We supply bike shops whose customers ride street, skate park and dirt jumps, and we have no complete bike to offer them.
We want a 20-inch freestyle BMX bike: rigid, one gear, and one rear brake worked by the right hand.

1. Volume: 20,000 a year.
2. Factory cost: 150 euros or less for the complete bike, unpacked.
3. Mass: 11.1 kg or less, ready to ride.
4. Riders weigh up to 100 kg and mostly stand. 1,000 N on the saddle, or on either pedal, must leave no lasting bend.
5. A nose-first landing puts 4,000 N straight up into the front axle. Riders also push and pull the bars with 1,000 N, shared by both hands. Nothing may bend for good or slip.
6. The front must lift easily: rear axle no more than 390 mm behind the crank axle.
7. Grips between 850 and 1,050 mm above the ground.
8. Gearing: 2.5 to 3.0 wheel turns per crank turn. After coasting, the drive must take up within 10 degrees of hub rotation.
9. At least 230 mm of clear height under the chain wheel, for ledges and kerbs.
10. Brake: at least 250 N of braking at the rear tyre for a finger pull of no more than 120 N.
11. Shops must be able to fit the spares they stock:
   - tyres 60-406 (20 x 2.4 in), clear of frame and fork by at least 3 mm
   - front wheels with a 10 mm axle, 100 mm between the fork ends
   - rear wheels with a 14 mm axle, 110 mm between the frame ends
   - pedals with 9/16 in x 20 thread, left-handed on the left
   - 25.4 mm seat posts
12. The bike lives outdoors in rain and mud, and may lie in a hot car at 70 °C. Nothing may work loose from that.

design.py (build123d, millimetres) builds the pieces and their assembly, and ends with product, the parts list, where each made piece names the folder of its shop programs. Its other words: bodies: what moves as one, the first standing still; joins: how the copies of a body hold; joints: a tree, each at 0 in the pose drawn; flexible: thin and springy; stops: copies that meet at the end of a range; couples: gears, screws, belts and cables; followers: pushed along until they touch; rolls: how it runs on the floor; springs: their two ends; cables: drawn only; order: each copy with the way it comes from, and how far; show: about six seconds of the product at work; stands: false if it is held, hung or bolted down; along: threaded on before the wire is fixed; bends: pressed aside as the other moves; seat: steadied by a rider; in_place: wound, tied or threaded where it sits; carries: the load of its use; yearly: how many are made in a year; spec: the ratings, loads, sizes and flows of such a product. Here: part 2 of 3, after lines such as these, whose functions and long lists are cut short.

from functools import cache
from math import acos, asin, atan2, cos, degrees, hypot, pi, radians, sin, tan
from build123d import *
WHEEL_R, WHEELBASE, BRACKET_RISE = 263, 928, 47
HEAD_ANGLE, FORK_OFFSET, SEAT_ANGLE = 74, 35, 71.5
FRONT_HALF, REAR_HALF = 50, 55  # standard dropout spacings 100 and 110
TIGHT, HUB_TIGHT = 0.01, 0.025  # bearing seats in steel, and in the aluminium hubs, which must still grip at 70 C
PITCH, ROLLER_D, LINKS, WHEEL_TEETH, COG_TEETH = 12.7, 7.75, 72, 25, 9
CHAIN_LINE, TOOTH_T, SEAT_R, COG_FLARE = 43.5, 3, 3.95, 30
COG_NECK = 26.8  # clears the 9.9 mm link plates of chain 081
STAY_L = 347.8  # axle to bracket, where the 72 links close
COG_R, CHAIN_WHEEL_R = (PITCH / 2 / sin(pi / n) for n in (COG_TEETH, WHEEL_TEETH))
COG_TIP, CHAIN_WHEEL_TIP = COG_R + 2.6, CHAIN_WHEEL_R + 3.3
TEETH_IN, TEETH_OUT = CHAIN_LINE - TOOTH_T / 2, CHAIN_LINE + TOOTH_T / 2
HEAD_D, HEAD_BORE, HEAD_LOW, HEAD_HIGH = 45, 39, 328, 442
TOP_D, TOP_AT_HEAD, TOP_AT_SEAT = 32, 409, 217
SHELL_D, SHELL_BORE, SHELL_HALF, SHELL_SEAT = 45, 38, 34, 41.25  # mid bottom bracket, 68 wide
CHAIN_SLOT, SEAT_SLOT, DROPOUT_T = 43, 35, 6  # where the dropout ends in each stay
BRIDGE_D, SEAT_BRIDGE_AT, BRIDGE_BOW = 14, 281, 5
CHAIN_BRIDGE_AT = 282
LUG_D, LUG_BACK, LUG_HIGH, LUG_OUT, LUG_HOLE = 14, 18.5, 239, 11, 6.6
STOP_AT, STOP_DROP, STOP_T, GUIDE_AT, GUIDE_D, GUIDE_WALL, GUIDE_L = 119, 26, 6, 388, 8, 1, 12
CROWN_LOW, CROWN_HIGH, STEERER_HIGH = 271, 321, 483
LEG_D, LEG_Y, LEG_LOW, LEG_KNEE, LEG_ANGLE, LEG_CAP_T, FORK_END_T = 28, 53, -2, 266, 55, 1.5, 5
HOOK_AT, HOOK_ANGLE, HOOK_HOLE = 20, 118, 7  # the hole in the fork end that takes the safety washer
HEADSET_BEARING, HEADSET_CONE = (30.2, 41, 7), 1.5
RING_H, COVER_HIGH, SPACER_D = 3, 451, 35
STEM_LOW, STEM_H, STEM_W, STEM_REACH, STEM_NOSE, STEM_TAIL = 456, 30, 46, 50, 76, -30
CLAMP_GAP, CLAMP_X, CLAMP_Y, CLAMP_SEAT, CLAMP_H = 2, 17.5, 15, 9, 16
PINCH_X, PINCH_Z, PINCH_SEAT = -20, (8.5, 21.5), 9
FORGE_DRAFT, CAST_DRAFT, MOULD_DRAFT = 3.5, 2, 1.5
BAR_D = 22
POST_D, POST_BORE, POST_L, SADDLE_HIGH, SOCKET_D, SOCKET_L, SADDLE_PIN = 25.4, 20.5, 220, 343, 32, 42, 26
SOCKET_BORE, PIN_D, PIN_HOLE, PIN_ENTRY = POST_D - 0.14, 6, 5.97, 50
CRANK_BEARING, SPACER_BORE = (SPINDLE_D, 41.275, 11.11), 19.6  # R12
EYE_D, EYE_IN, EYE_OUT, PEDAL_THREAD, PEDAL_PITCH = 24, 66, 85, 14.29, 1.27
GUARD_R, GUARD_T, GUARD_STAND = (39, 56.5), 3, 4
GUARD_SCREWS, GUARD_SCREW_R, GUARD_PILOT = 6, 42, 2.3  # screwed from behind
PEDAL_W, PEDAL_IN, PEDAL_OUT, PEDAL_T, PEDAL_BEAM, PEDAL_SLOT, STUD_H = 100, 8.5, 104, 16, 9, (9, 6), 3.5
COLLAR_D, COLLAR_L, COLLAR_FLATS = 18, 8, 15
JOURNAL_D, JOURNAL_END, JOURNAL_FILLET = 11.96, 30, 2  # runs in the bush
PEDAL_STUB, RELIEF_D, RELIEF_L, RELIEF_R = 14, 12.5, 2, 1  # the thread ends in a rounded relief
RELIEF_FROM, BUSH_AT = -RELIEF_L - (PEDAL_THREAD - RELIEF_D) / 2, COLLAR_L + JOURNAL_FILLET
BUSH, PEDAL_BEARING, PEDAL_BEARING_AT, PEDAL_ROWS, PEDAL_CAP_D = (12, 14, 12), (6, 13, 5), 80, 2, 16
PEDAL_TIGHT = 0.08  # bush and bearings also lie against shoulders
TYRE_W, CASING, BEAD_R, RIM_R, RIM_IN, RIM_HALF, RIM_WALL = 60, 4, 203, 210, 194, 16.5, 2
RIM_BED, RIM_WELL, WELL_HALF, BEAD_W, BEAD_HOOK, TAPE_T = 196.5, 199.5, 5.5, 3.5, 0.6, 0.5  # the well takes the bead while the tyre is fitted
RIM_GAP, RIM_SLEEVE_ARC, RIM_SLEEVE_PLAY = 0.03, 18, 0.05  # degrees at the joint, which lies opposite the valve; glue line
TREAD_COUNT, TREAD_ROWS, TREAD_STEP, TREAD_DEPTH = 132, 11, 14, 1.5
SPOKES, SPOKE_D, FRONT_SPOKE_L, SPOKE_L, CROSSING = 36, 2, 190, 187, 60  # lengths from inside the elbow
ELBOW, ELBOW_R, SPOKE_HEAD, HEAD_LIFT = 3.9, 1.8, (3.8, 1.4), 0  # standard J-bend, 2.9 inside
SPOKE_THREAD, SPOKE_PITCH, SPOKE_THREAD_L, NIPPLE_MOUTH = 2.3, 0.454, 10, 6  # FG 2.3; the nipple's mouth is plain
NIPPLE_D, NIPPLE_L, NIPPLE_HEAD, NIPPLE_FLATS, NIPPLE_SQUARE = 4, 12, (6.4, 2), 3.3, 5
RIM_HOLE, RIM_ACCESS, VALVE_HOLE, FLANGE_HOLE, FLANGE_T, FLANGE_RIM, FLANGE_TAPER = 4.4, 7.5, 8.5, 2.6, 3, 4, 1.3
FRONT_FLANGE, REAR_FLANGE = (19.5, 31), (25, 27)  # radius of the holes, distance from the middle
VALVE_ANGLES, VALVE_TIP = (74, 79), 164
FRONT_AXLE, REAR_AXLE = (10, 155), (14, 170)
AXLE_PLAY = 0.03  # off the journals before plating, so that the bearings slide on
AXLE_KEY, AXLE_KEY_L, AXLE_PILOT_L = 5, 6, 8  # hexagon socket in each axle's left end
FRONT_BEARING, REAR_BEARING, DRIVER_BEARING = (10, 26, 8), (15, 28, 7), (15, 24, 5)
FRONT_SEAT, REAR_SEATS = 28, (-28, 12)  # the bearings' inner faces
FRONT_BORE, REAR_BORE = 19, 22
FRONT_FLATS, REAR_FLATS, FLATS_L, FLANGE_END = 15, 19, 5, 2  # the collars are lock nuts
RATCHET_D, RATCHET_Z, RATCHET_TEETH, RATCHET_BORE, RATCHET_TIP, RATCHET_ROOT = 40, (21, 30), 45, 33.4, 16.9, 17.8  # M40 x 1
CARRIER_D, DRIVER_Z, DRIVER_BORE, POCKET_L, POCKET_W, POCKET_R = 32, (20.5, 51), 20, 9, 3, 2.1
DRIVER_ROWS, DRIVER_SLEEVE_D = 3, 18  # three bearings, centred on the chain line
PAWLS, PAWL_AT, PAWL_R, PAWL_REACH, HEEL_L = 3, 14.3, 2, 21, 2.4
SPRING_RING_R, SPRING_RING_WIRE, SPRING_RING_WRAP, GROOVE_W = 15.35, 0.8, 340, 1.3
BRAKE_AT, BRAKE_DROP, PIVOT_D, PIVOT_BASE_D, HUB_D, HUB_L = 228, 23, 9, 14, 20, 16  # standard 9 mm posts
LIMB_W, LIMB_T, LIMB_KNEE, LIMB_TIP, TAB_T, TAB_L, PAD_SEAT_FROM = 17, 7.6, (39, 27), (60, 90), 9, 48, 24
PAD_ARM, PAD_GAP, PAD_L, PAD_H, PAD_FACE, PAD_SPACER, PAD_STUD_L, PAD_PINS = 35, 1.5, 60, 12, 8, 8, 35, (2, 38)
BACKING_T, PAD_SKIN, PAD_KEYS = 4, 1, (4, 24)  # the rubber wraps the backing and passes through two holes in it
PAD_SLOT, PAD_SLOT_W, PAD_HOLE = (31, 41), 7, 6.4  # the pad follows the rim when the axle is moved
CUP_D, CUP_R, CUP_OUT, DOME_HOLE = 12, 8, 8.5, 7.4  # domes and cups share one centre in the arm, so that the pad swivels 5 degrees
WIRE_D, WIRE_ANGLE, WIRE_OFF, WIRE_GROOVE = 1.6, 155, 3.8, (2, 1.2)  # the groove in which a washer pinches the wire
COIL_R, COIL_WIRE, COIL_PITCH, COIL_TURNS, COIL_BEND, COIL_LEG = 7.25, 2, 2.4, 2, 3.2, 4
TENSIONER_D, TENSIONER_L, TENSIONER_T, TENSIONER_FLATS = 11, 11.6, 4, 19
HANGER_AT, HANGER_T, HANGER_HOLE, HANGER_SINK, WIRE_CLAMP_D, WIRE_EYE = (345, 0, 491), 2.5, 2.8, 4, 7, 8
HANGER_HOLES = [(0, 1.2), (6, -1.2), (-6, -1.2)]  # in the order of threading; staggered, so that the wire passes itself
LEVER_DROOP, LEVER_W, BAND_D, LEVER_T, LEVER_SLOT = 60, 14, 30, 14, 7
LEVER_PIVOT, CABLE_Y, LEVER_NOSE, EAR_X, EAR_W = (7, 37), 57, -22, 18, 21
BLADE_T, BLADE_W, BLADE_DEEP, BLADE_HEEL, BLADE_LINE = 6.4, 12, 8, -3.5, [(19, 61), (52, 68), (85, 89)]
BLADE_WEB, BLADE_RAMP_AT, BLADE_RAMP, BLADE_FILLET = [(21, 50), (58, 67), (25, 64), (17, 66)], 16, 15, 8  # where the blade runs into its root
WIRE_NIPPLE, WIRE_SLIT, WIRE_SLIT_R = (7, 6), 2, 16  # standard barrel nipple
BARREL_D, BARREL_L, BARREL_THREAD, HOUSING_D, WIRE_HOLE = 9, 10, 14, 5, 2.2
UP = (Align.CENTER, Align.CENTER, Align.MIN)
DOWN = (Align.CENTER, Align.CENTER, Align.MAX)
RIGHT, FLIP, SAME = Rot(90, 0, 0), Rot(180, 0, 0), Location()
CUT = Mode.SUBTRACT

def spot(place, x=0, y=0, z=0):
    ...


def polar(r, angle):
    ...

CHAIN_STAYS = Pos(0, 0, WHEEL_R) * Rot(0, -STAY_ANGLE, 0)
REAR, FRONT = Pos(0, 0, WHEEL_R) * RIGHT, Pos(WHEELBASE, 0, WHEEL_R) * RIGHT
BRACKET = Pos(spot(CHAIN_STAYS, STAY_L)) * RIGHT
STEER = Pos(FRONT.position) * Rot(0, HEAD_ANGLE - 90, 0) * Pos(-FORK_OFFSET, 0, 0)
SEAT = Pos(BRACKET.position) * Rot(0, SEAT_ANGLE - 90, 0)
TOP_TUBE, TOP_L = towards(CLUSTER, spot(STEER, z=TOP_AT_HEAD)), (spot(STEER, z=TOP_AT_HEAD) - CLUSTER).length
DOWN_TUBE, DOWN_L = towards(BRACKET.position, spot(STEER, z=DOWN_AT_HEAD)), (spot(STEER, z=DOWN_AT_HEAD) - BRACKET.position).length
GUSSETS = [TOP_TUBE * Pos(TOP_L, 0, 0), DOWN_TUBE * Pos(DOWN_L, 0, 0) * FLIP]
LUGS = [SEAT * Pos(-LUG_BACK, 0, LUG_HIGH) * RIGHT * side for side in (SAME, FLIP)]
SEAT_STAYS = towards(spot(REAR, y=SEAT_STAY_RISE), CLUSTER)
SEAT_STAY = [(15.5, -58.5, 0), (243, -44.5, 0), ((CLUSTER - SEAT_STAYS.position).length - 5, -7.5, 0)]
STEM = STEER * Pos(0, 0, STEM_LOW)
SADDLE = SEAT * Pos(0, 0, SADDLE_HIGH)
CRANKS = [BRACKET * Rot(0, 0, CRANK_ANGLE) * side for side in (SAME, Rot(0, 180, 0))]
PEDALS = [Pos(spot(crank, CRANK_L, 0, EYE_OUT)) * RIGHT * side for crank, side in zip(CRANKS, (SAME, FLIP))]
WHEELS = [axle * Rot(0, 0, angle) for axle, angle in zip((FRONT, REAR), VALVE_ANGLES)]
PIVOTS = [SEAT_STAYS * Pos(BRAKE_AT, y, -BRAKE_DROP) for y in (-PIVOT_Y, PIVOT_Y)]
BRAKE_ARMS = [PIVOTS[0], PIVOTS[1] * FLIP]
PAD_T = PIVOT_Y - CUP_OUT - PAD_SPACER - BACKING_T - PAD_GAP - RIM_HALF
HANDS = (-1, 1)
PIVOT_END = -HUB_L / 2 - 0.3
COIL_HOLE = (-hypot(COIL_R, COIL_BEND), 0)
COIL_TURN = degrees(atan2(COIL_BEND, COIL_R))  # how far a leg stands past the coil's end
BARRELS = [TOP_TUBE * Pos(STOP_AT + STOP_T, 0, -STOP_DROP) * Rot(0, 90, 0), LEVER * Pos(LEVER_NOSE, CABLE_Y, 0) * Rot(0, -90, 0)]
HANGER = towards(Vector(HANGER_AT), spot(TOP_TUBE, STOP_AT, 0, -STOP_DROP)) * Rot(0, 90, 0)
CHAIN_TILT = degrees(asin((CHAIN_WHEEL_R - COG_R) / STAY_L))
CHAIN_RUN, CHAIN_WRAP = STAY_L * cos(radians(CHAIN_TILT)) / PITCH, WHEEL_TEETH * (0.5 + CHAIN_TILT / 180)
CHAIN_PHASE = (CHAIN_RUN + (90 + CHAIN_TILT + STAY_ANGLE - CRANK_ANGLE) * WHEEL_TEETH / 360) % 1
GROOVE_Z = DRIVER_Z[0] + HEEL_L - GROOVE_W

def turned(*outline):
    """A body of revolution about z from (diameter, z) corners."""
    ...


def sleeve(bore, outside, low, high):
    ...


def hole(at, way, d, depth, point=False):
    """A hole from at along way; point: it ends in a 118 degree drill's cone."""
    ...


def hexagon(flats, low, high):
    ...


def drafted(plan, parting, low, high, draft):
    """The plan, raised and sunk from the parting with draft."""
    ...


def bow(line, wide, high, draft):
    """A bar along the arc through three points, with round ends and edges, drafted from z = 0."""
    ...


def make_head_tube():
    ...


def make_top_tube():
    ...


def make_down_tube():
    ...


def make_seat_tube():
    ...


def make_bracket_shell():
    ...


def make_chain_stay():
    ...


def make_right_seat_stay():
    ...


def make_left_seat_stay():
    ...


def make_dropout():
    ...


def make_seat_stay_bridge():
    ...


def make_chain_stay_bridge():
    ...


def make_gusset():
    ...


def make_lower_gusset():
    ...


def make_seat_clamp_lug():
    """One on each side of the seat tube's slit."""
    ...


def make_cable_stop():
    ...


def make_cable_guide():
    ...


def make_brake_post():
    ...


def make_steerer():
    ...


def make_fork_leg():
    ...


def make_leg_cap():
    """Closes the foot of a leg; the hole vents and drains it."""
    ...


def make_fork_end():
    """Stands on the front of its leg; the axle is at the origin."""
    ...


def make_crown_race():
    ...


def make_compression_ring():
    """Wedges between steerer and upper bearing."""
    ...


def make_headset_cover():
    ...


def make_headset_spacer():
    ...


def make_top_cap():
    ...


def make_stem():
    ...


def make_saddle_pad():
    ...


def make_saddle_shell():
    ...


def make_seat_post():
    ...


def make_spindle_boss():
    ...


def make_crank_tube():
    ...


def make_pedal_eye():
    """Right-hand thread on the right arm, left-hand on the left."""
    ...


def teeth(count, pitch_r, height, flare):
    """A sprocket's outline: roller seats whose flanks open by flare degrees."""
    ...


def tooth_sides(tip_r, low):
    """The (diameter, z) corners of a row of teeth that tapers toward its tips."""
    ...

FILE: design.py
def make_chain_guard():
    (inner, outer), top = (2 * r for r in GUARD_R), GUARD_STAND + GUARD_T
    with BuildPart() as guard:
        add(turned((inner, GUARD_STAND), (inner + 0.3, 0), (inner + 3.7, 0), (inner + 4, GUARD_STAND), (outer, GUARD_STAND), (outer - 0.2, top - 1), (outer - 2, top), (inner + 0.2, top)))
        with PolarLocations(GUARD_SCREW_R, GUARD_SCREWS):
            add(turned((0, 0), (6.7, 0), (7, GUARD_STAND), (6.8, top), (0, top)))
            Cylinder(GUARD_PILOT / 2, top, align=UP, mode=CUT)
    return guard.part

def make_chain():
    pins = []
    for k in range(LINKS):  # clockwise from the top of the cog
        s = k + CHAIN_PHASE
        if s < CHAIN_RUN:
            pins.append(polar(COG_R, 90 + CHAIN_TILT) + polar(s * PITCH, CHAIN_TILT))
        elif (s := s - CHAIN_RUN) < CHAIN_WRAP:
            pins.append(Vector(STAY_L, 0) + polar(CHAIN_WHEEL_R, 90 + CHAIN_TILT - s * 360 / WHEEL_TEETH))
        elif (s := s - CHAIN_WRAP) < CHAIN_RUN:
            pins.append(Vector(STAY_L, 0) + polar(CHAIN_WHEEL_R, -90 - CHAIN_TILT) - polar(s * PITCH, -CHAIN_TILT))
        else:
            pins.append(polar(COG_R, -90 - CHAIN_TILT - (s - CHAIN_RUN) * 360 / COG_TEETH))
    links = []
    for inside, pin_d, pin_l in ((1.7, ROLLER_D, 3.4), (2.8, 3.6, 9.2)):  # inner links with rollers, outer links with pins
        with BuildPart() as link:
            with BuildSketch(Plane.XY.offset(inside), Plane.XY.offset(-inside - 1)):
                Rectangle(PITCH, 5.6)
                with GridLocations(PITCH, 0, 2, 1):
                    Circle(4.2)
            extrude(amount=1)
            with GridLocations(PITCH, 0, 2, 1):
                Cylinder(pin_d / 2, pin_l)
                if not links:
                    Cylinder(1.9, 10, mode=CUT)
        links.append(link.solid())
    ends = zip(pins, pins[1:] + pins[:1])
    return Compound([Pos((a + b) / 2) * Rot(0, 0, degrees(atan2(b.Y - a.Y, b.X - a.X))) * links[k % 2] for k, (a, b) in enumerate(ends)])


# Pedals
PEDAL_NUT_AT = PEDAL_BEARING_AT + PEDAL_ROWS * PEDAL_BEARING[2]
PEDAL_L = PEDAL_OUT - PEDAL_IN - 3.5
PEDAL_MID, SLOT_LONG, SLOT_END = PEDAL_OUT - PEDAL_L / 2, PEDAL_L - 7, (10.4, 40.5)


def make_pedal_axle():
    """Right-hand thread on the right, left-hand on the left; M6 at the tip."""
    tip, small = PEDAL_NUT_AT + 9, PEDAL_BEARING[0]
    with BuildPart() as axle:
        add(turned((0, -PEDAL_STUB), (PEDAL_THREAD - 2, -PEDAL_STUB), (PEDAL_THREAD, 1 - PEDAL_STUB), (PEDAL_THREAD, RELIEF_FROM), (RELIEF_D, -RELIEF_L), (RELIEF_D, 0), (COLLAR_D, 0),
                   (COLLAR_D, COLLAR_L), (JOURNAL_D, COLLAR_L), (JOURNAL_D, JOURNAL_END), (8, PEDAL_BEARING_AT), (small, PEDAL_BEARING_AT), (small, tip - 0.6), (small - 1.2, tip), (0, tip)))
        for d, radius in ((RELIEF_D, RELIEF_R), (JOURNAL_D, JOURNAL_FILLET)):
            fillet(axle.edges().filter_by(GeomType.CIRCLE).filter_by(lambda e: abs(2 * e.radius - d) < 0.01 and e.center().Z < BUSH_AT), radius)
        with GridLocations(0, COLLAR_FLATS + 4, 1, 2):  # spanner flats
            Box(COLLAR_D, 4, BUSH_AT, align=UP, mode=CUT)
    return axle.part


def make_pedal_body():
    """Lies flat: the axle runs along y."""
    long_slot, short_slot = (extrude(RectangleRounded(long, PEDAL_SLOT[0], 2), PEDAL_SLOT[1], taper=MOULD_DRAFT) for long in (SLOT_LONG, SLOT_END[1] - SLOT_END[0]))
    with BuildSketch() as plan:
        with Locations((0, PEDAL_MID)):
            Rectangle(PEDAL_W, PEDAL_L)
            chamfer(plan.vertices(), 6)
            with GridLocations(PEDAL_W / 2 + 1, 0, 2, 1):
                RectangleRounded(PEDAL_W / 2 - 2 * PEDAL_BEAM - 1, PEDAL_L - 2 * PEDAL_BEAM, 4, mode=CUT)
            Rectangle(2 * PEDAL_BEAM + 4, PEDAL_L - 2 * PEDAL_BEAM - 8, mode=CUT)
    edge_x, edge_y = (PEDAL_W - PEDAL_BEAM) / 2, (PEDAL_L - PEDAL_BEAM) / 2
    studs = [(side * x, PEDAL_MID + y) for x, ys in ((edge_x, (-33, 0, 33)), (24, (-edge_y, edge_y))) for side in (1, -1) for y in ys] + [(0, PEDAL_MID + y) for y in (-15, 15)]
    with BuildPart() as body:
        add(drafted(plan.sketch, 0, 0, PEDAL_T / 2, MOULD_DRAFT))
        with Locations(*[(x, y, PEDAL_T / 2) for x, y in studs]):
            Cone(2.3, 1.6, STUD_H, align=UP)
        mirror(about=Plane.XY)
        add(Rot(-90, 0, 0) * turned((0, PEDAL_IN), (19.6, PEDAL_IN), (20, 23), (19.5, 40), (18, PEDAL_BEARING_AT - 9), (20.3, PEDAL_NUT_AT), (20, PEDAL_OUT), (0, PEDAL_OUT)))
        for side in (1, -1):  # slots core out the four beams
            add(Plane((side * PEDAL_W / 2, PEDAL_MID, 0), (0, 1, 0), (-side, 0, 0)).location * long_slot, mode=CUT)
            with Locations(Plane((0, PEDAL_MID + side * PEDAL_L / 2, 0), (1, 0, 0), (0, -side, 0))):
                with GridLocations(sum(SLOT_END), 0, 2, 1):
                    add(short_slot, mode=CUT)
        seat, bush, bush_end = PEDAL_BEARING[1] - PEDAL_TIGHT, BUSH[1] - PEDAL_TIGHT, BUSH_AT + BUSH[2]
        add(Rot(-90, 0, 0) * turned((0, PEDAL_IN), (bush, PEDAL_IN), (bush, bush_end), (13, bush_end), (10.5, PEDAL_BEARING_AT), (seat, PEDAL_BEARING_AT), (seat, PEDAL_NUT_AT),
                                    (PEDAL_CAP_D - 0.4, PEDAL_NUT_AT), (PEDAL_CAP_D - 0.1, PEDAL_OUT - 4), (PEDAL_CAP_D, PEDAL_OUT - 4), (PEDAL_CAP_D, PEDAL_OUT), (0, PEDAL_OUT)), mode=CUT)
    return body.part


def make_pedal_cap():
    d = PEDAL_CAP_D + 0.4  # squeezed into the body, with a barb
    return turned((0, 0), (d, 0), (d, -1.7), (d + 0.4, -2.1), (d - 0.6, -4), (d - 3, -4), (d - 3.3, -1.5), (0, -1.5))


# Wheels
def lacing(flange):
    """For each spoke: its place at the hub, and its nipple's place in the rim."""
    places = []
    for k in range(SPOKES):
        side, lead, angle = (1, -1)[k % 2], (1, -1)[k // 2 % 2], (k + 0.5) * 360 / SPOKES
        through = Vector(0, 0, side * lead)  # leading spokes have their heads inside the flange
        head = polar(flange[0], angle + lead * CROSSING) + Vector(0, 0, side * flange[1]) - through * (FLANGE_T / 2 + HEAD_LIFT)
        seat = polar(RIM_BED, angle)
        run = seat - head
        spoke = Plane(head, run, through - run * through.dot(run) / run.length**2).location * Rot(0, degrees(asin(ELBOW / run.length)), 0)
        places.append((spoke, Plane(seat, z_dir=seat - spot(spoke, z=ELBOW)).location))
    return places


def both_sides(half):
    return half + [(r, -z) for r, z in half[::-1]]


RIM_INSIDE = RIM_HALF - RIM_WALL
WELL = [(BEAD_R, RIM_INSIDE - BEAD_W), (RIM_WELL, WELL_HALF)]
RIM_SECTION = both_sides([(RIM_IN, 5), (RIM_IN + 2.2, RIM_HALF - 2.5), (RIM_IN + 3.5, RIM_HALF), (RIM_R, RIM_HALF), (RIM_R, RIM_INSIDE - BEAD_HOOK),
                          (RIM_R - 1.2, RIM_INSIDE - BEAD_HOOK), (RIM_R - 1.8, RIM_INSIDE), (BEAD_R, RIM_INSIDE), *WELL])
RIM_HOLLOW = both_sides([(RIM_BED, 5.5), (RIM_IN + 4, RIM_INSIDE), (BEAD_R - 1.3, RIM_INSIDE), *[(r - 1.3, z + 0.4) for r, z in WELL]])
RIM_DRILLING = [nipple for _, nipple in lacing([(a + b) / 2 for a, b in zip(FRONT_FLANGE, REAR_FLANGE)])]
SEAT_LIFT = (RIM_ACCESS - NIPPLE_HEAD[0]) / 2 * tan(radians(31)) - 0.02  # where the access drill's cone seats the nipple


def nipple_holes(places):
    with Locations(*places):
        add(turned((0, -6), (RIM_HOLE, -6), (RIM_HOLE, SEAT_LIFT - (RIM_ACCESS - RIM_HOLE) / 2 * tan(radians(31))), (RIM_ACCESS, SEAT_LIFT), (RIM_ACCESS, 9), (0, 9)), mode=CUT)


def make_rim():
    """A hoop whose ends butt over the sleeve."""
    with BuildPart() as rim:
        with BuildSketch(Plane.XZ.rotated((0, 0, 180 + RIM_GAP / 2))):
            Polygon(*RIM_SECTION, align=None)
            Polygon(*RIM_HOLLOW, align=None, mode=CUT)
        revolve(axis=Axis.Z, revolution_arc=360 - RIM_GAP)
        nipple_holes(RIM_DRILLING)
        hole((RIM_R, 0, 0), (-1, 0, 0), VALVE_HOLE, 20)
    return rim.part


SLEEVE_DRILLING = RIM_DRILLING[SPOKES // 2 - 1:SPOKES // 2 + 1]


def rim_sleeve_section():
    with BuildSketch() as section:
        Polygon(*RIM_HOLLOW, align=None)
        offset(amount=-RIM_SLEEVE_PLAY, kind=Kind.INTERSECTION)
    return section.sketch


def make_rim_sleeve():
    """Bonded into the hollow of both ends of the hoop."""
    with BuildPart() as joint:
        revolve(Plane.XZ.rotated((0, 0, 180 - RIM_SLEEVE_ARC / 2)) * rim_sleeve_section(), Axis.Z, RIM_SLEEVE_ARC)
        nipple_holes(SLEEVE_DRILLING)
    return joint.part


def spoke_thread(length):
    return [(SPOKE_D / 2 + length - x, 0, ELBOW) for x in (SPOKE_THREAD_L, 0)]


def make_spoke(length=SPOKE_L):
    start, (d, high) = spoke_thread(length)[0], SPOKE_HEAD
    with BuildPart() as spoke:
        with BuildLine():
            FilletPolyline((0, 0, 0), (0, 0, ELBOW), start, radius=ELBOW_R)
        with BuildSketch():
            Circle(SPOKE_D / 2)
        sweep()
        add(turned((0, 0), (SPOKE_D, 0), (d, (SPOKE_D - d) / 2), (SPOKE_D, -high), (0, -high)))
        with Locations(Pos(start) * Rot(0, 90, 0)):
            Cylinder(SPOKE_THREAD / 2, SPOKE_THREAD_L, align=UP)
    return spoke.part


def make_nipple():
    (d, high), mouth, plain = NIPPLE_HEAD, SPOKE_THREAD + 0.1, NIPPLE_MOUTH - NIPPLE_L
    with BuildPart() as nipple:
        add(turned((mouth, -NIPPLE_L), (NIPPLE_D, -NIPPLE_L), (NIPPLE_D, (NIPPLE_D - d) / 2 * tan(radians(31))), (d, 0), (d, 1), (d - 2, high),
                   (SPOKE_THREAD, high), (SPOKE_THREAD, plain), (mouth, plain)))
        with PolarLocations(NIPPLE_FLATS / 2 + 1, 4):  # square for the spoke key
            with Locations((0, 0, -NIPPLE_L)):
                Box(2, NIPPLE_D, NIPPLE_SQUARE, align=UP, mode=CUT)
    return nipple.part

def flange(size, side):
    """The outer face falls away to the edge, and the outer spokes lie on it."""
    (r, z), t = size, FLANGE_T / 2
    d = 2 * (r + FLANGE_RIM)
    return [(across, side * (z + out)) for across, out in ((d - 0.6, -t), (d, 0.3 - t), (d, t - FLANGE_TAPER), (2 * r, t))]


def flange_holes(size):
    return [Pos(spoke.position.X, spoke.position.Y, size[1] * (1, -1)[k % 2]) for k, (spoke, _) in enumerate(lacing(size))]


def make_front_hub_shell():
    seat, wide = FRONT_BEARING[1] - HUB_TIGHT, FRONT_BEARING[2]
    z, end = FRONT_FLANGE[1], FRONT_SEAT + wide
    half = [(24, z - 12), (32, z - 6), (32, z - FLANGE_T / 2), *flange(FRONT_FLANGE, 1), (32, z + FLANGE_T / 2), (32, end - 0.5), (31, end), (seat, end), (seat, FRONT_SEAT), (FRONT_BORE, FRONT_SEAT)]
    with BuildPart() as shell:
        add(turned(*both_sides(half)))
        with Locations(*flange_holes(FRONT_FLANGE)):
            Cylinder(FLANGE_HOLE / 2, FLANGE_T, mode=CUT)
    return shell.part

def make_rear_hub_shell():
    seat, wide, floor = REAR_BEARING[1] - HUB_TIGHT, REAR_BEARING[2], DRIVER_Z[0] - 0.3
    (left, right), z, t, (low, high) = REAR_SEATS, REAR_FLANGE[1], FLANGE_T / 2, RATCHET_Z
    with BuildPart() as shell:
        add(turned((REAR_BORE, left), (seat, left), (seat, left - wide), (34, left - wide), (35, left - wide + 0.5), (35, -z - t), *flange(REAR_FLANGE, -1)[::-1], (35, t - z), (35, 5 - z), (29, 10 - z),
                   (29, right - 8), (45, low - 5), (45, z - t), *flange(REAR_FLANGE, 1), (45, z + t), (45, high), (RATCHET_D, high), (RATCHET_D, low + 2), (RATCHET_D + 0.6, low + 2), (RATCHET_D + 0.6, low),
                   (35, low), (35, floor), (seat, floor), (seat, right), (REAR_BORE, right)))
        with Locations(*flange_holes(REAR_FLANGE)):
            Cylinder(FLANGE_HOLE / 2, FLANGE_T, mode=CUT)
    return shell.part


FRONT_COLLAR_L, LEFT_COLLAR_L, RIGHT_COLLAR_L = FRONT_HALF - FRONT_SEAT - FRONT_BEARING[2], REAR_HALF + REAR_SEATS[0] - REAR_BEARING[2], REAR_HALF - DRIVER_Z[1]


def key_socket(end):
    """A key in it holds the axle while a collar is tightened or undone."""
    hole((0, 0, end), (0, 0, 1), AXLE_KEY, AXLE_PILOT_L, point=True)
    add(hexagon(AXLE_KEY, end, end + AXLE_KEY_L), mode=CUT)


def make_front_axle():  # M10 x 1
    d, end, shoulder = FRONT_AXLE[0] - AXLE_PLAY, FRONT_AXLE[1] / 2, 13
    with BuildPart() as axle:
        add(turned(*both_sides([(shoulder, FRONT_SEAT), (d, FRONT_SEAT), (d, end - 1), (d - 2, end), (0, end)])))
        key_socket(-end)
    return axle.part


def make_rear_axle():  # M14 x 1
    (d, length), (bore, _, wide), (left, right), shoulder = REAR_AXLE, REAR_BEARING, REAR_SEATS, 17.5
    end, journal = length / 2, bore - AXLE_PLAY
    with BuildPart() as axle:
        add(turned((0, -end), (d - 2, -end), (d, 1 - end), (d, left - wide + 1.4), (journal, left - wide + 1.8), (journal, left), (shoulder, left), (shoulder, right), (journal, right),
                   (journal, DRIVER_Z[1] - 1.8), (d, DRIVER_Z[1] - 1.4), (d, end - 1), (d - 2, end), (0, end)))
        key_socket(-end)
    return axle.part


def collar(axle, nose, wide, length, flats):
    """A lock nut on the axle's thread: it holds a bearing's inner ring, at z = 0, and bears on the dropout."""
    with BuildPart() as body:
        add(turned((axle, 0), (nose, 0), (nose, 0.6), (wide, 0.6), (wide, FLANGE_END), (axle + 8, length - 1.5), (axle + 8, length), (axle, length)))
        with Locations(*[(0, side * (flats / 2 + 2), length) for side in (1, -1)]):
            Box(wide, 4, min(FLATS_L, length - FLANGE_END), align=DOWN, mode=CUT)
    return body.part


def make_front_collar():
    return collar(FRONT_AXLE[0], 14.5, 25, FRONT_COLLAR_L, FRONT_FLATS)


def make_left_collar():
    return collar(REAR_AXLE[0], 18.5, 27, LEFT_COLLAR_L, REAR_FLATS)


def make_right_collar():
    return collar(REAR_AXLE[0], DRIVER_SLEEVE_D, 24, RIGHT_COLLAR_L, REAR_FLATS)


DRIVER_SEAT = DRIVER_Z[1] - DRIVER_ROWS * DRIVER_BEARING[2]


def make_driver_sleeve():
    return sleeve(REAR_BEARING[0] + 0.1, DRIVER_SLEEVE_D, REAR_SEATS[1] + REAR_BEARING[2], DRIVER_SEAT)


def driver_blank():
    (low, high), lip, tip, neck = DRIVER_Z, RATCHET_Z[1] + 0.5, 2 * COG_TIP, COG_NECK
    return turned((DRIVER_BORE, low), (CARRIER_D, low), (CARRIER_D, GROOVE_Z), (29, GROOVE_Z), (29, GROOVE_Z + GROOVE_W), (CARRIER_D, GROOVE_Z + GROOVE_W), (CARRIER_D, lip),
                  (tip, lip), (tip, lip + 2), (neck, lip + 4), (neck, TEETH_IN), *tooth_sides(COG_TIP, TEETH_IN), (neck, TEETH_OUT), (neck, high),
                  (DRIVER_BEARING[1] - TIGHT, high), (DRIVER_BEARING[1] - TIGHT, DRIVER_SEAT), (DRIVER_BORE, DRIVER_SEAT))


POCKET_LINE = [(0.5, PAWL_AT + 0.3), (7.5, PAWL_AT + 0.6)]  # the slot in which a pawl sinks


def make_driver():
    with BuildPart() as driver:
        add(driver_blank())
        with BuildSketch(Plane.XY.offset(TEETH_IN)):
            Circle(2 * COG_R)
            add(teeth(COG_TEETH, COG_R, 3, COG_FLARE), mode=CUT)
        extrude(amount=TOOTH_T, mode=CUT)
        with BuildSketch(Plane.XY.offset(DRIVER_Z[0])):  # pawl pockets
            with PolarLocations(0, PAWLS):
                SlotArc(Edge.make_line(*POCKET_LINE), POCKET_W)
                with Locations((0, PAWL_AT)):
                    Circle(POCKET_R)
        extrude(amount=POCKET_L, mode=CUT)
    return driver.part


RATCHET = [polar(r, 90 - PAWL_REACH - lead + k * 360 / RATCHET_TEETH) for k in range(RATCHET_TEETH) for r, lead in ((RATCHET_TIP, 2.6), (RATCHET_ROOT, 0))]  # driving flanks square to the pawl


def ratchet_blank():
    low, high = RATCHET_Z
    return turned((RATCHET_BORE, low), (RATCHET_D - 1.4, low), (RATCHET_D, low + 0.7), (RATCHET_D, high), (RATCHET_BORE, high))


def make_ratchet_ring():
    with BuildPart() as ring:
        add(ratchet_blank())
        with BuildSketch(Plane.XY.offset(RATCHET_Z[0])):
            Polygon(*RATCHET, align=None)
        extrude(amount=RATCHET_Z[1] - RATCHET_Z[0], mode=CUT)
    return ring.part


def make_pawl():
    tip = polar(RATCHET_ROOT - 0.06, 90.05 - PAWL_REACH) - Vector(0, PAWL_AT)
    with BuildPart() as pawl:
        with BuildSketch():
            Circle(PAWL_R)
            Polygon((0, -0.8), tip.rotate(Axis.Z, -14), tip, (4.4, 1.85), (0, 1.9), align=None)
        extrude(amount=POCKET_L - 0.2)
        with BuildSketch():  # the spring ring bears on the heel that is left, and so lifts the tip
            Polygon((-3, 0.9), (3, -0.55), (7, -0.55), (7, 4), (-3, 4), align=None)
        extrude(amount=HEEL_L, mode=CUT)
    return pawl.part


def make_spring_ring():
    with BuildPart() as ring:
        with BuildSketch(Plane.XZ):
            with Locations((SPRING_RING_R, 0)):
                Circle(SPRING_RING_WIRE / 2)
        revolve(axis=Axis.Z, revolution_arc=SPRING_RING_WRAP)
    return ring.part


TYRE_MID = WHEEL_R - TYRE_W / 2


def make_tyre():
    step = 360 / TREAD_COUNT
    with BuildPart() as piece:  # one pitch of the tread
        with BuildSketch(Plane.XZ):
            with Locations((TYRE_MID, 0)):
                Circle(TYRE_W / 2)
            with Locations((BEAD_R, 0)):
                Rectangle(2 * (RIM_R - BEAD_R + 0.3), TYRE_W, mode=CUT)
            with Locations((BEAD_R - 0.1, 0)):  # the beads are tight on their seats
                Rectangle(12, 2 * (RIM_INSIDE - BEAD_HOOK), align=(Align.MIN, Align.CENTER))
                Rectangle(RIM_R - BEAD_R - 1.7, 2 * RIM_INSIDE, align=(Align.MIN, Align.CENTER))
                Rectangle(24, 2 * (RIM_INSIDE - BEAD_W), mode=CUT)
            with Locations((TYRE_MID, 0)):
                Circle(TYRE_W / 2 - CASING, mode=CUT)
        revolve(axis=Axis.Z, revolution_arc=step)
        for row in range(TREAD_ROWS):
            for turn in (0, step) if row % 2 else (step / 2,):
                with Locations(Rot(0, 0, turn) * Pos(TYRE_MID, 0, 0) * Rot(0, 90 + (row - TREAD_ROWS // 2) * TREAD_STEP, 0) * Pos(0, 0, TYRE_W / 2)):
                    Box(5.8, 5.8, 2 * TREAD_DEPTH, rotation=(0, 0, 45), mode=CUT)
    ends = [Plane.XZ, Plane.XZ.rotated((0, 0, step))]
    skin = [f for f in piece.faces() if not any(end.contains(f.center(), 1e-3) and f.geom_type == GeomType.PLANE for end in ends)]
    return Solid(Shell([Face(f.wrapped.Moved(Rot(0, 0, k * step).wrapped)) for k in range(TREAD_COUNT) for f in skin]))


def make_inner_tube():
    r = TYRE_W / 2 - CASING
    with BuildPart() as inner:
        Torus(TYRE_MID, r)
        with Locations(Rot(0, 90, 0)):  # car valve
            add(turned((0, VALVE_TIP + 2), (7.7, VALVE_TIP + 2), (7.7, TYRE_MID - r + 2), (0, TYRE_MID - r + 2)))
        Torus(TYRE_MID, r - 1, mode=CUT)
    return inner.part


def make_valve_cap():
    return turned((0, 0), (7, 0), (9.5, 1.5), (9.5, 12), (7.7, 12), (7.7, 2), (0, 2))


def make_rim_strip():
    with BuildPart() as strip:
        bed = both_sides(WELL)
        add(turned(*[(2 * r, z) for r, z in bed], *[(2 * (r + TAPE_T), z) for r, z in bed[::-1]]))
        hole((RIM_R, 0, 0), (-1, 0, 0), VALVE_HOLE, 20)
    return strip.part


# Brake
LIMB_Z = HUB_L / 2 - LIMB_T / 2  # the arms cross either side of z = 0
WIRE_SEAT = Pos(*LIMB_TIP, HUB_L / 2) * Rot(0, 0, WIRE_ANGLE) * Pos(0, -WIRE_OFF, 0)


def brake_arm_forging():
    with BuildSketch() as tab:
        RectangleRounded(TAB_L, TAB_T + 3.5, 3, align=(Align.MAX, Align.CENTER))
    with BuildSketch() as hub:
        Circle(HUB_D / 2)
    with BuildPart() as forging:
        add(drafted(hub.sketch, LIMB_Z, -HUB_L / 2, HUB_L / 2, FORGE_DRAFT))
        add(drafted(tab.sketch, LIMB_Z, 0.5 - HUB_L / 2, HUB_L / 2 - 0.5, FORGE_DRAFT))
        add(Pos(0, 0, LIMB_Z) * bow([(2, 1), LIMB_KNEE, LIMB_TIP], LIMB_W, LIMB_T, FORGE_DRAFT))
    return forging.part


def make_brake_arm():
    with BuildPart() as arm:
        add(brake_arm_forging())
        for at, d in (((0, 0), PIVOT_D), (COIL_HOLE, COIL_WIRE + 0.4), (LIMB_TIP, 5)):  # pivot, spring leg, M5 pinch screw
            hole((*at, HUB_L / 2), (0, 0, -1), d, HUB_L)
        with BuildSketch(Plane.XZ):
            SlotCenterPoint((-sum(PAD_SLOT) / 2, 0), (-PAD_SLOT[0], 0), PAD_SLOT_W)
        extrude(amount=TAB_T, both=True, mode=CUT)
        with Locations(*[(-PAD_SEAT_FROM, side * (TAB_T / 2 + 2), 0) for side in (1, -1)]):
            Box(TAB_L, 4, HUB_L, align=(Align.MAX, Align.CENTER, Align.CENTER), mode=CUT)
        with Locations(WIRE_SEAT):
            Box(1.4 * LIMB_W, *WIRE_GROOVE, align=DOWN, mode=CUT)
    return arm.part


def coil(hand):
    """A torsion spring from the tensioner up to the arm, with a leg in each; hand 1 is right-handed."""
    rise = COIL_PITCH * COIL_TURNS
    with BuildPart() as spring:
        with BuildLine() as line:
            turns = Helix(COIL_PITCH, rise, COIL_R, lefthand=hand < 0)
            for end, way in ((0, -1), (1, 1)):
                knee = TangentArc(turns @ end, turns @ end + Vector(0, way * hand * COIL_BEND, way * COIL_BEND), tangent=turns % end * way)
                Line(knee @ 1, knee @ 1 + knee % 1 * COIL_LEG)
        with BuildSketch(line.wire() ^ 0):
            Circle(COIL_WIRE / 2)
        sweep(path=line.wire())
    return spring.part


def make_right_spring():
    return coil(-1)


def make_left_spring():
    return coil(1)


def make_tensioner():
    """Turned with a spanner to wind the spring, then locked by the post screw."""
    with BuildPart() as body:
        add(hexagon(TENSIONER_FLATS, -TENSIONER_L - TENSIONER_T, -TENSIONER_L))
        Cylinder(TENSIONER_D / 2, TENSIONER_L, align=DOWN)
        hole((0, 0, 0), (0, 0, -1), 6.4, TENSIONER_L + TENSIONER_T)
        hole((*COIL_HOLE, -TENSIONER_L), (0, 0, -1), COIL_WIRE + 0.4, TENSIONER_T)
    return body.part


def pad_outline(inset=0):
    """Curved to the rim; x points away from the axle."""
    half = (PAD_L - PAD_H) / 2
    bow = half**2 / 2 / BEAD_R
    with BuildSketch() as outline:
        SlotArc(Edge.make_three_point_arc((-bow, -half), (0, 0), (-bow, half)), PAD_H - 2 * inset)
    return outline.sketch


def make_pad_backing():
    with BuildPart() as backing:
        extrude(pad_outline(PAD_SKIN), amount=BACKING_T, dir=(0, 0, -1))
        Cylinder(3, BACKING_T, align=DOWN, mode=CUT)
        with GridLocations(0, PAD_KEYS[1], 1, 2):
            Cylinder(PAD_KEYS[0] / 2, BACKING_T, align=DOWN, mode=CUT)
    return backing.part


def make_pad_stud():  # M6, knurled in the backing
    return turned((0, -2), (8, -2), (8, 0), (6.08, 0), (6.08, BACKING_T), (6, BACKING_T + 0.5), (6, PAD_STUD_L - 0.6), (4.8, PAD_STUD_L), (0, PAD_STUD_L))


def make_pad_block():
    with BuildPart() as block:
        extrude(pad_outline(), amount=PAD_T, dir=(0, 0, -1), taper=degrees(atan2((PAD_H - PAD_FACE) / 2, PAD_T)))
        extrude(pad_outline(), amount=BACKING_T + PAD_SKIN, dir=(0, 0, 1))
        add([Pos(0, 0, BACKING_T) * make_pad_backing(), make_pad_stud()], mode=CUT)
        with Locations((0, 0, BACKING_T)):  # the mould holds the backing here: round the stud and by two pins
            Box(2 * PAD_H, CUP_D + 1, PAD_SKIN, align=UP, mode=CUT)
            with GridLocations(0, PAD_PINS[1], 1, 2):
                Cylinder(PAD_PINS[0] / 2, PAD_SKIN, align=UP, mode=CUT)
        with Locations((0, 0, -PAD_T)):  # water grooves
            with GridLocations(0, 14, 1, 3):
                Box(2 * PAD_H, 1.6, 2.5, align=UP, mode=CUT)
    return block.part


def make_pad_spacer():
    return sleeve(PAD_HOLE, CUP_D, 0, PAD_SPACER)


def swivel_washer(hole_d, mode):
    """The convex washer, which lies on the arm, or the concave one on it; the origin is the middle of the arm."""
    with BuildPart() as washer:
        add(sleeve(hole_d, CUP_D, TAB_T / 2, CUP_OUT))
        Sphere(CUP_R, mode=mode)
    return washer.part


def make_hanger():
    """The brake wire goes in at the middle hole, forms an eye for the straddle wire, comes back through the lower hole and is clamped behind the upper."""
    with BuildPart() as plate:
        with BuildSketch():
            SlotOverall(23, 11)
        extrude(amount=HANGER_T)
        with Locations(*[(x, y, HANGER_T) for x, y in HANGER_HOLES]):
            CounterSinkHole(HANGER_HOLE / 2, HANGER_SINK / 2, counter_sink_angle=90)
    return plate.part


def lever_pocket():
    """The channel in which the blade swings; the bar's axis is z here, and +z is outward."""
    with BuildPart() as pocket:
        with BuildSketch(Plane.XY.offset(LEVER_W + 2)):
            with Locations((0, BAND_D / 2 + 1)):
                RectangleRounded(LEVER_SLOT + 0.6, CABLE_Y, 2, align=(Align.CENTER, Align.MIN))
        extrude(amount=-LEVER_W * 1.5 + 1.5, taper=1)
    return pocket.part


def lever_casting():
    head = (LEVER_PIVOT[1] + CABLE_Y) / 2
    with BuildSketch() as ears:
        with Locations((EAR_X - 2, 0)):
            RectangleRounded(15, EAR_W, 2)
    with BuildSketch() as plan:
        Circle(BAND_D / 2)
        RectangleRounded(LEVER_T, head, 2, align=(Align.CENTER, Align.MIN))
        fillet(plan.vertices().filter_by(lambda v: 0 < v.Y < BAND_D), 10)
    with BuildPart() as casting:
        add(drafted(plan.sketch, 0, -LEVER_W / 2, LEVER_W / 2, CAST_DRAFT))
        add(drafted(ears.sketch, 0, -5.5, 5.5, CAST_DRAFT))
        add(turned((BAR_D - 1.4, 0), *both_sides([(BAR_D - 0.5, LEVER_W / 2), (0, LEVER_W / 2)])), mode=CUT)
        for z, y, size in ((LEVER_W, head - 1, (LEVER_T, 33)), (LEVER_NOSE, CABLE_Y, (11, 11))):  # cheeks, and the nose for the barrel
            for plane, at, (w, h) in ((Plane.XY, head, (LEVER_T + 1, 36)), (Plane.XY.offset(z), y, size)):
                with BuildSketch(plane):
                    with Locations((0, at)):
                        RectangleRounded(w, h, 4)
            loft()
        add(lever_pocket(), mode=CUT)
        for side in (1, -1):  # the slit is cored up to a bridge, which the saw takes after reaming
            with BuildSketch(Plane((EAR_X + 2, 0, side * LEVER_W / 2), (1, 0, 0), (0, 0, -side))):
                SlotOverall(15, CLAMP_GAP)
            extrude(amount=LEVER_W / 2, taper=CAST_DRAFT, mode=CUT)
        with BuildSketch(Plane.XY.offset(LEVER_NOSE)):  # the nose is cored from the inboard side
            with Locations((0, CABLE_Y - 13)):
                RectangleRounded(LEVER_SLOT, 16, 2.5)
            with Locations((0, CABLE_Y)):
                Circle(2.3)
        extrude(amount=-LEVER_NOSE - 7.5, taper=CAST_DRAFT, mode=CUT)
    return casting.part


def make_lever_bracket():
    with BuildPart() as bracket:
        add(lever_casting())
        hole((0, 0, -LEVER_W), (0, 0, 1), BAR_D, 2 * LEVER_W)
        hole((0, CABLE_Y, LEVER_NOSE), (0, 0, 1), 6, -LEVER_NOSE)  # M6 for the barrel
        Box(BAND_D, CLAMP_GAP, LEVER_W, align=(Align.MIN, Align.CENTER, Align.CENTER), mode=CUT)
        hole((EAR_X, 0, 0), (0, 1, 0), 5, EAR_W)  # M5 for the clamp screw
        hole((EAR_X, 0, 0), (0, -1, 0), 5.5, EAR_W)
        hole((EAR_X, 0.5 - EAR_W / 2, 0), (0, -1, 0), 9, 5)
        z, y = LEVER_PIVOT
        hole((-LEVER_T, y, z), (1, 0, 0), 5.1, 2 * LEVER_T)
        for side in (1, -1):
            hole((side * (LEVER_T / 2 - 0.5), y, z), (side, 0, 0), 10, 3)
    return bracket.part


def blade_casting():
    """The root runs out along the blade as a tapered web, and the blade thins into the root, so that the section has no step."""
    x, y = LEVER_PIVOT
    with BuildSketch() as root:
        Polygon((x - 6, y - 6), (x + 6, y - 6), *BLADE_WEB, (BLADE_HEEL, CABLE_Y + 6), (BLADE_HEEL, CABLE_Y - 6), align=None)
        fillet(root.vertices().filter_by(lambda v: v.X < LEVER_W), 3)
        fillet(root.vertices().filter_by(lambda v: LEVER_W < v.X < BLADE_WEB[0][0] + 1), BLADE_FILLET)
    with BuildPart() as blade:
        add(bow(BLADE_LINE, BLADE_DEEP, BLADE_W, CAST_DRAFT))
        for side in (SAME, FLIP):
            split(bisect_by=Plane(side * Pos(BLADE_RAMP_AT, 0, BLADE_T / 2) * Rot(0, -BLADE_RAMP, 0)), keep=Keep.BOTTOM)
        add(drafted(root.sketch, 0, -BLADE_T / 2, BLADE_T / 2, CAST_DRAFT))
        fillet(blade.edges(Select.NEW).filter_by(lambda e: abs(e.center().Z) < BLADE_T / 3), BLADE_FILLET)
    return blade.part

def make_lever_blade():
    with BuildPart() as blade:
        add(blade_casting())
        hole((*LEVER_PIVOT, -BLADE_T), (0, 0, 1), 5.1, 2 * BLADE_T)
        hole((LEVER_PIVOT[0], CABLE_Y, -BLADE_T), (0, 0, 1), WIRE_NIPPLE[0] + 0.1, 2 * BLADE_T)
        with BuildSketch(Pos(LEVER_PIVOT[0] + WIRE_SLIT / 2 - WIRE_SLIT_R, CABLE_Y, 0)):  # the wire swings in this slit
            Circle(WIRE_SLIT_R)
            Rectangle(2 * WIRE_SLIT_R, WIRE_SLIT_R, align=(Align.CENTER, Align.MIN))
        extrude(amount=WIRE_SLIT / 2, both=True, mode=CUT)
        with Locations((LEVER_PIVOT[0], CABLE_Y, 0)):  # and goes in by this one
            Box(WIRE_SLIT, WIRE_SLIT_R, BLADE_T, align=(Align.CENTER, Align.MIN, Align.MIN), mode=CUT)
    return blade.part


def make_barrel():
    """Cable adjuster, M6; z = 0 under its head."""
    socket = HOUSING_D + 0.2
    return turned((WIRE_HOLE, -BARREL_THREAD), (4.8, -BARREL_THREAD), (6, 0.6 - BARREL_THREAD), (6, 0), (BARREL_D, 0), (BARREL_D, BARREL_L - 3), (BARREL_D - 1.5, BARREL_L),
                  (socket, BARREL_L), (socket, 3), (WIRE_HOLE, 3))

# Standard parts
def screw(d, length, head_d, head_h, key, top_d):
    with BuildPart() as body:
        add(turned((0, -length), (d - 1.2, -length), (d, 0.6 - length), (d, 0), (head_d, 0), (head_d, head_h - min(0.85 * head_h, (head_d - top_d) / 2)), (top_d, head_h), (0, head_h)))
        add(hexagon(key, 0.45 * head_h, head_h), mode=CUT)
    return body.part


def cap_screw(d, length):  # ISO 4762
    head, key = {5: (8.5, 4), 6: (10, 5), 8: (13, 6)}[d]
    return screw(d, length, head, d, key, 0.9 * head)


def button_screw(d, length):  # ISO 7380
    head, key = {5: (9.5, 3), 6: (10.5, 4), 10: (17.5, 6)}[d]
    return screw(d, length, head, 0.55 * d, key, 1.3 * key)


def make_crank_screw():  # ISO 10642 M10 x 25
    with BuildPart() as body:
        add(turned((0, -25), (8, -25), (10, -24), (10, -6.2), (22.4, 0), (0, 0)))
        add(hexagon(6, -4.4, 0), mode=CUT)
    return body.part


def make_guard_screw():  # pan head tapping screw 2.9 x 9.5
    with BuildPart() as body:
        add(turned((0, -9.5), (0.6, -9.5), (2.9, -7.2), (2.9, 0), (5.5, 0), (5.5, 1.4), (3.6, 2.4), (0, 2.4)))
        with Locations(Pos(0, 0, 1), Pos(0, 0, 1) * Rot(0, 0, 90)):
            Box(3, 0.7, 2, align=UP, mode=CUT)
    return body.part


def make_wire_clamp():
    """Screw nipple, as sold: its screw pinches the wire in the cross hole, which runs along z."""
    with BuildPart() as body:
        add(RIGHT * turned((0, -3.5), (WIRE_CLAMP_D, -3.5), (WIRE_CLAMP_D, 6), (5, 6), (5, 7), (0, 7)))
        add(RIGHT * hexagon(7, 7, 10))
        Cylinder(WIRE_D / 2, WIRE_CLAMP_D, mode=CUT)
    return body.part


def nut(d, flats, high, *crown):
    with BuildPart() as body:
        add(hexagon(flats, 0, high))
        add(turned((0, 0), (flats, 0), (1.2 * flats, flats / 16), (1.2 * flats, high - flats / 16), (flats, high), (0, high)), mode=Mode.INTERSECT)
        if crown:
            add(turned((0, high), *crown, (0, crown[-1][1])))
        hole((0, 0, 0), (0, 0, 1), d, high + 2.4)
    return body.part


def bearing(size, cone=0):
    """Inner and outer ring of a sealed cartridge; cone: the headset's 45 degree seats."""
    bore, outside, wide = size
    ring = bore + 0.32 * (outside - bore) + cone
    if not cone:
        return sleeve(bore, ring, 0, wide), sleeve(ring + 0.6, outside, 0, wide)
    balls = [(ring, 1.5), (ring + 3.5, 3.5), (ring, 5.5)]  # the row of balls, which carries thrust
    return (turned((bore, 0), (ring, 0), *balls, (ring, wide), (bore + 2 * cone, wide), (bore, wide - cone)),
            turned(*[(d + 0.06, z) for d, z in [(ring, 0), *balls, (ring, wide)]], (outside, wide), (outside, cone), (outside - 2 * cone, 0)))


# Where the small pieces lie
POST_TURN = degrees(atan2(SEAT_STAY[1][1] - SEAT_STAY[0][1], SEAT_STAY[1][0] - SEAT_STAY[0][0]))
FORK_AXLE = STEER * Pos(FORK_OFFSET, 0, 0) * RIGHT
HEADSET_PLACES = [STEER * Pos(0, 0, HEAD_LOW + HEADSET_BEARING[2]) * FLIP, STEER * Pos(0, 0, HEAD_HIGH - HEADSET_BEARING[2])]
STEM_CAP = STEM * Pos(STEM_REACH, 0, STEM_H + CLAMP_GAP)
PINCHES = [STEM * Pos(PINCH_X, 0, z) * RIGHT * side * Pos(0, 0, PINCH_SEAT) for z, side in zip(PINCH_Z, (SAME, FLIP))]
SIDES = (SAME, FLIP)
FRONT_BEARINGS = [FRONT * side * Pos(0, 0, FRONT_SEAT) for side in SIDES]
REAR_BEARINGS = [REAR * Pos(0, 0, REAR_SEATS[1]), REAR * Pos(0, 0, REAR_SEATS[0]) * FLIP]
DRIVER_BEARINGS = [REAR * Pos(0, 0, DRIVER_SEAT + k * DRIVER_BEARING[2]) for k in range(DRIVER_ROWS)]
PEDAL_BEARINGS = [pedal * Pos(0, 0, PEDAL_BEARING_AT + k * PEDAL_BEARING[2]) for k in range(PEDAL_ROWS) for pedal in PEDALS]
CRANK_BEARINGS = [crank * Pos(0, 0, SHELL_HALF - CRANK_BEARING[2]) for crank in CRANKS]
FRONT_WASHERS = [FORK_AXLE * Rot(0, 0, HOOK_ANGLE) * side * Pos(0, 0, FRONT_HALF + FORK_END_T) for side in SIDES]
REAR_WASHERS = [REAR * side * Pos(0, 0, REAR_HALF + DROPOUT_T) for side in SIDES]
LACING = [(wheel * spoke, wheel * nipple) for wheel, size in zip(WHEELS, (FRONT_FLANGE, REAR_FLANGE)) for spoke, nipple in lacing(size)]
COILS = [pivot * Pos(0, 0, PIVOT_END - 0.2 - COIL_BEND - COIL_PITCH * COIL_TURNS) * Rot(0, 0, 180 - hand * COIL_TURN) for pivot, hand in zip(PIVOTS, HANDS)]
TENSIONERS = [pivot * Pos(0, 0, PIVOT_END) * Rot(0, 0, -2 * hand * COIL_TURN) for pivot, hand in zip(PIVOTS, HANDS)]
TIPS = [arm * Pos(*LIMB_TIP, HUB_L / 2) for arm in BRAKE_ARMS]
WIRE_SEATS = [arm * WIRE_SEAT * Pos(0, 0, WIRE_D / 2 - WIRE_GROOVE[1]) * Rot(0, 90, 0) for arm in BRAKE_ARMS]  # z runs along the wire
WIRE_CLAMP = HANGER * Pos(*HANGER_HOLES[-1], -WIRE_CLAMP_D / 2)
WIRE_ENDS = [HANGER * Pos(*HANGER_HOLES[-1], -24) * FLIP, *[seat * Pos(0, 0, 20) for seat in WIRE_SEATS]]
BARREL_OUT = 4.5  # unscrewed this far, with its lock nut under it

if __name__ == "__main__":
    headset_inner, headset_outer = bearing(HEADSET_BEARING, HEADSET_CONE)
    crank_inner, crank_outer = bearing(CRANK_BEARING)
    front_inner, front_outer = bearing(FRONT_BEARING)
    rear_inner, rear_outer = bearing(REAR_BEARING)
    driver_inner, driver_outer = bearing(DRIVER_BEARING)
    pedal_inner, pedal_outer = bearing(PEDAL_BEARING)
    chain_stay, dropout, post, leg, fork_end = make_chain_stay(), make_dropout(), make_brake_post(), make_fork_leg(), make_fork_end()
    rim, front_spoke, spoke, nipple, tyre, inner_tube = make_rim(), make_spoke(FRONT_SPOKE_L), make_spoke(), make_nipple(), make_tyre(), make_inner_tube()
    boss, crank_tube, eye, pedal_axle, pedal_body = make_spindle_boss(), make_crank_tube(), make_pedal_eye(), make_pedal_axle(), make_pedal_body()
    brake_arm, lock_nut_6 = make_brake_arm(), nut(6, 10, 5.2, (9.4, 5.2), (8, 7))
    assembly = Compound(children=[
        STEER * Pos(0, 0, HEAD_LOW) * make_head_tube(),  # Head tube-1
        TOP_TUBE * make_top_tube(),  # Top tube-1
        DOWN_TUBE * make_down_tube(),  # Down tube-1
        SEAT * make_seat_tube(),  # Seat tube-1
        BRACKET * make_bracket_shell(),  # Bracket shell-1
        *[CHAIN_STAYS * side * chain_stay for side in SIDES],  # Chain stay
        SEAT_STAYS * make_right_seat_stay(),  # Right seat stay-1
        SEAT_STAYS * make_left_seat_stay(),  # Left seat stay-1
        *[REAR * Pos(0, 0, z) * dropout for z in (REAR_HALF, -REAR_HALF - DROPOUT_T)],  # Dropout
        SEAT_STAYS * Pos(SEAT_BRIDGE_AT, 0, 0) * make_seat_stay_bridge(),  # Seat stay bridge-1
        CHAIN_STAYS * Pos(CHAIN_BRIDGE_AT, 0, 0) * make_chain_stay_bridge(),  # Chain stay bridge-1
        GUSSETS[0] * make_gusset(),  # Gusset-1
        GUSSETS[1] * make_lower_gusset(),  # Lower gusset-1
        *[place * make_seat_clamp_lug() for place in LUGS],  # Seat clamp lug
        BARRELS[0] * make_cable_stop(),  # Cable stop-1
        TOP_TUBE * Pos(GUIDE_AT, 0, -(TOP_D + GUIDE_D) / 2) * make_cable_guide(),  # Cable guide-1
        *[pivot * Rot(0, 0, -hand * POST_TURN) * post for pivot, hand in zip(PIVOTS, HANDS)],  # Brake post
        LUGS[0] * Pos(0, 0, LUG_OUT) * cap_screw(6, 30),  # Seat clamp screw-1
        LUGS[1] * Pos(0, 0, LUG_OUT) * lock_nut_6,  # Seat clamp nut-1
        SADDLE * make_seat_post(),  # Seat post-1
        SADDLE * make_saddle_shell(),  # Saddle shell-1
        SADDLE * make_saddle_pad(),  # Saddle pad-1
        SADDLE * Pos(0, SOCKET_D / 2, SADDLE_PIN) * RIGHT * Cylinder(PIN_D / 2, SOCKET_D, align=UP),  # Saddle pin-1
        STEER * make_steerer(),  # Steerer-1
        *[STEER * Rot(0, 0, turn) * leg for turn in (0, 180)],  # Fork leg
        *[STEER * Pos(0, y, LEG_LOW) * make_leg_cap() for y in (-LEG_Y, LEG_Y)],  # Leg cap
        *[FORK_AXLE * Pos(0, 0, z) * fork_end for z in (FRONT_HALF, -FRONT_HALF - FORK_END_T)],  # Fork end
        STEER * Pos(0, 0, CROWN_HIGH) * make_crown_race(),  # Crown race-1
        *[place * headset_inner for place in HEADSET_PLACES],  # Headset inner ring
        *[place * headset_outer for place in HEADSET_PLACES],  # Headset outer ring
        STEER * Pos(0, 0, HEAD_HIGH) * make_compression_ring(),  # Compression ring-1
        STEER * Pos(0, 0, HEAD_HIGH) * make_headset_cover(),  # Headset cover-1
        STEER * Pos(0, 0, COVER_HIGH) * make_headset_spacer(),  # Headset spacer-1
        STEM * make_stem(),  # Stem-1
        STEM * Pos(0, 0, STEM_H) * make_top_cap(),  # Top cap-1
        *[place * cap_screw(8, 22) for place in PINCHES],  # Pinch screw
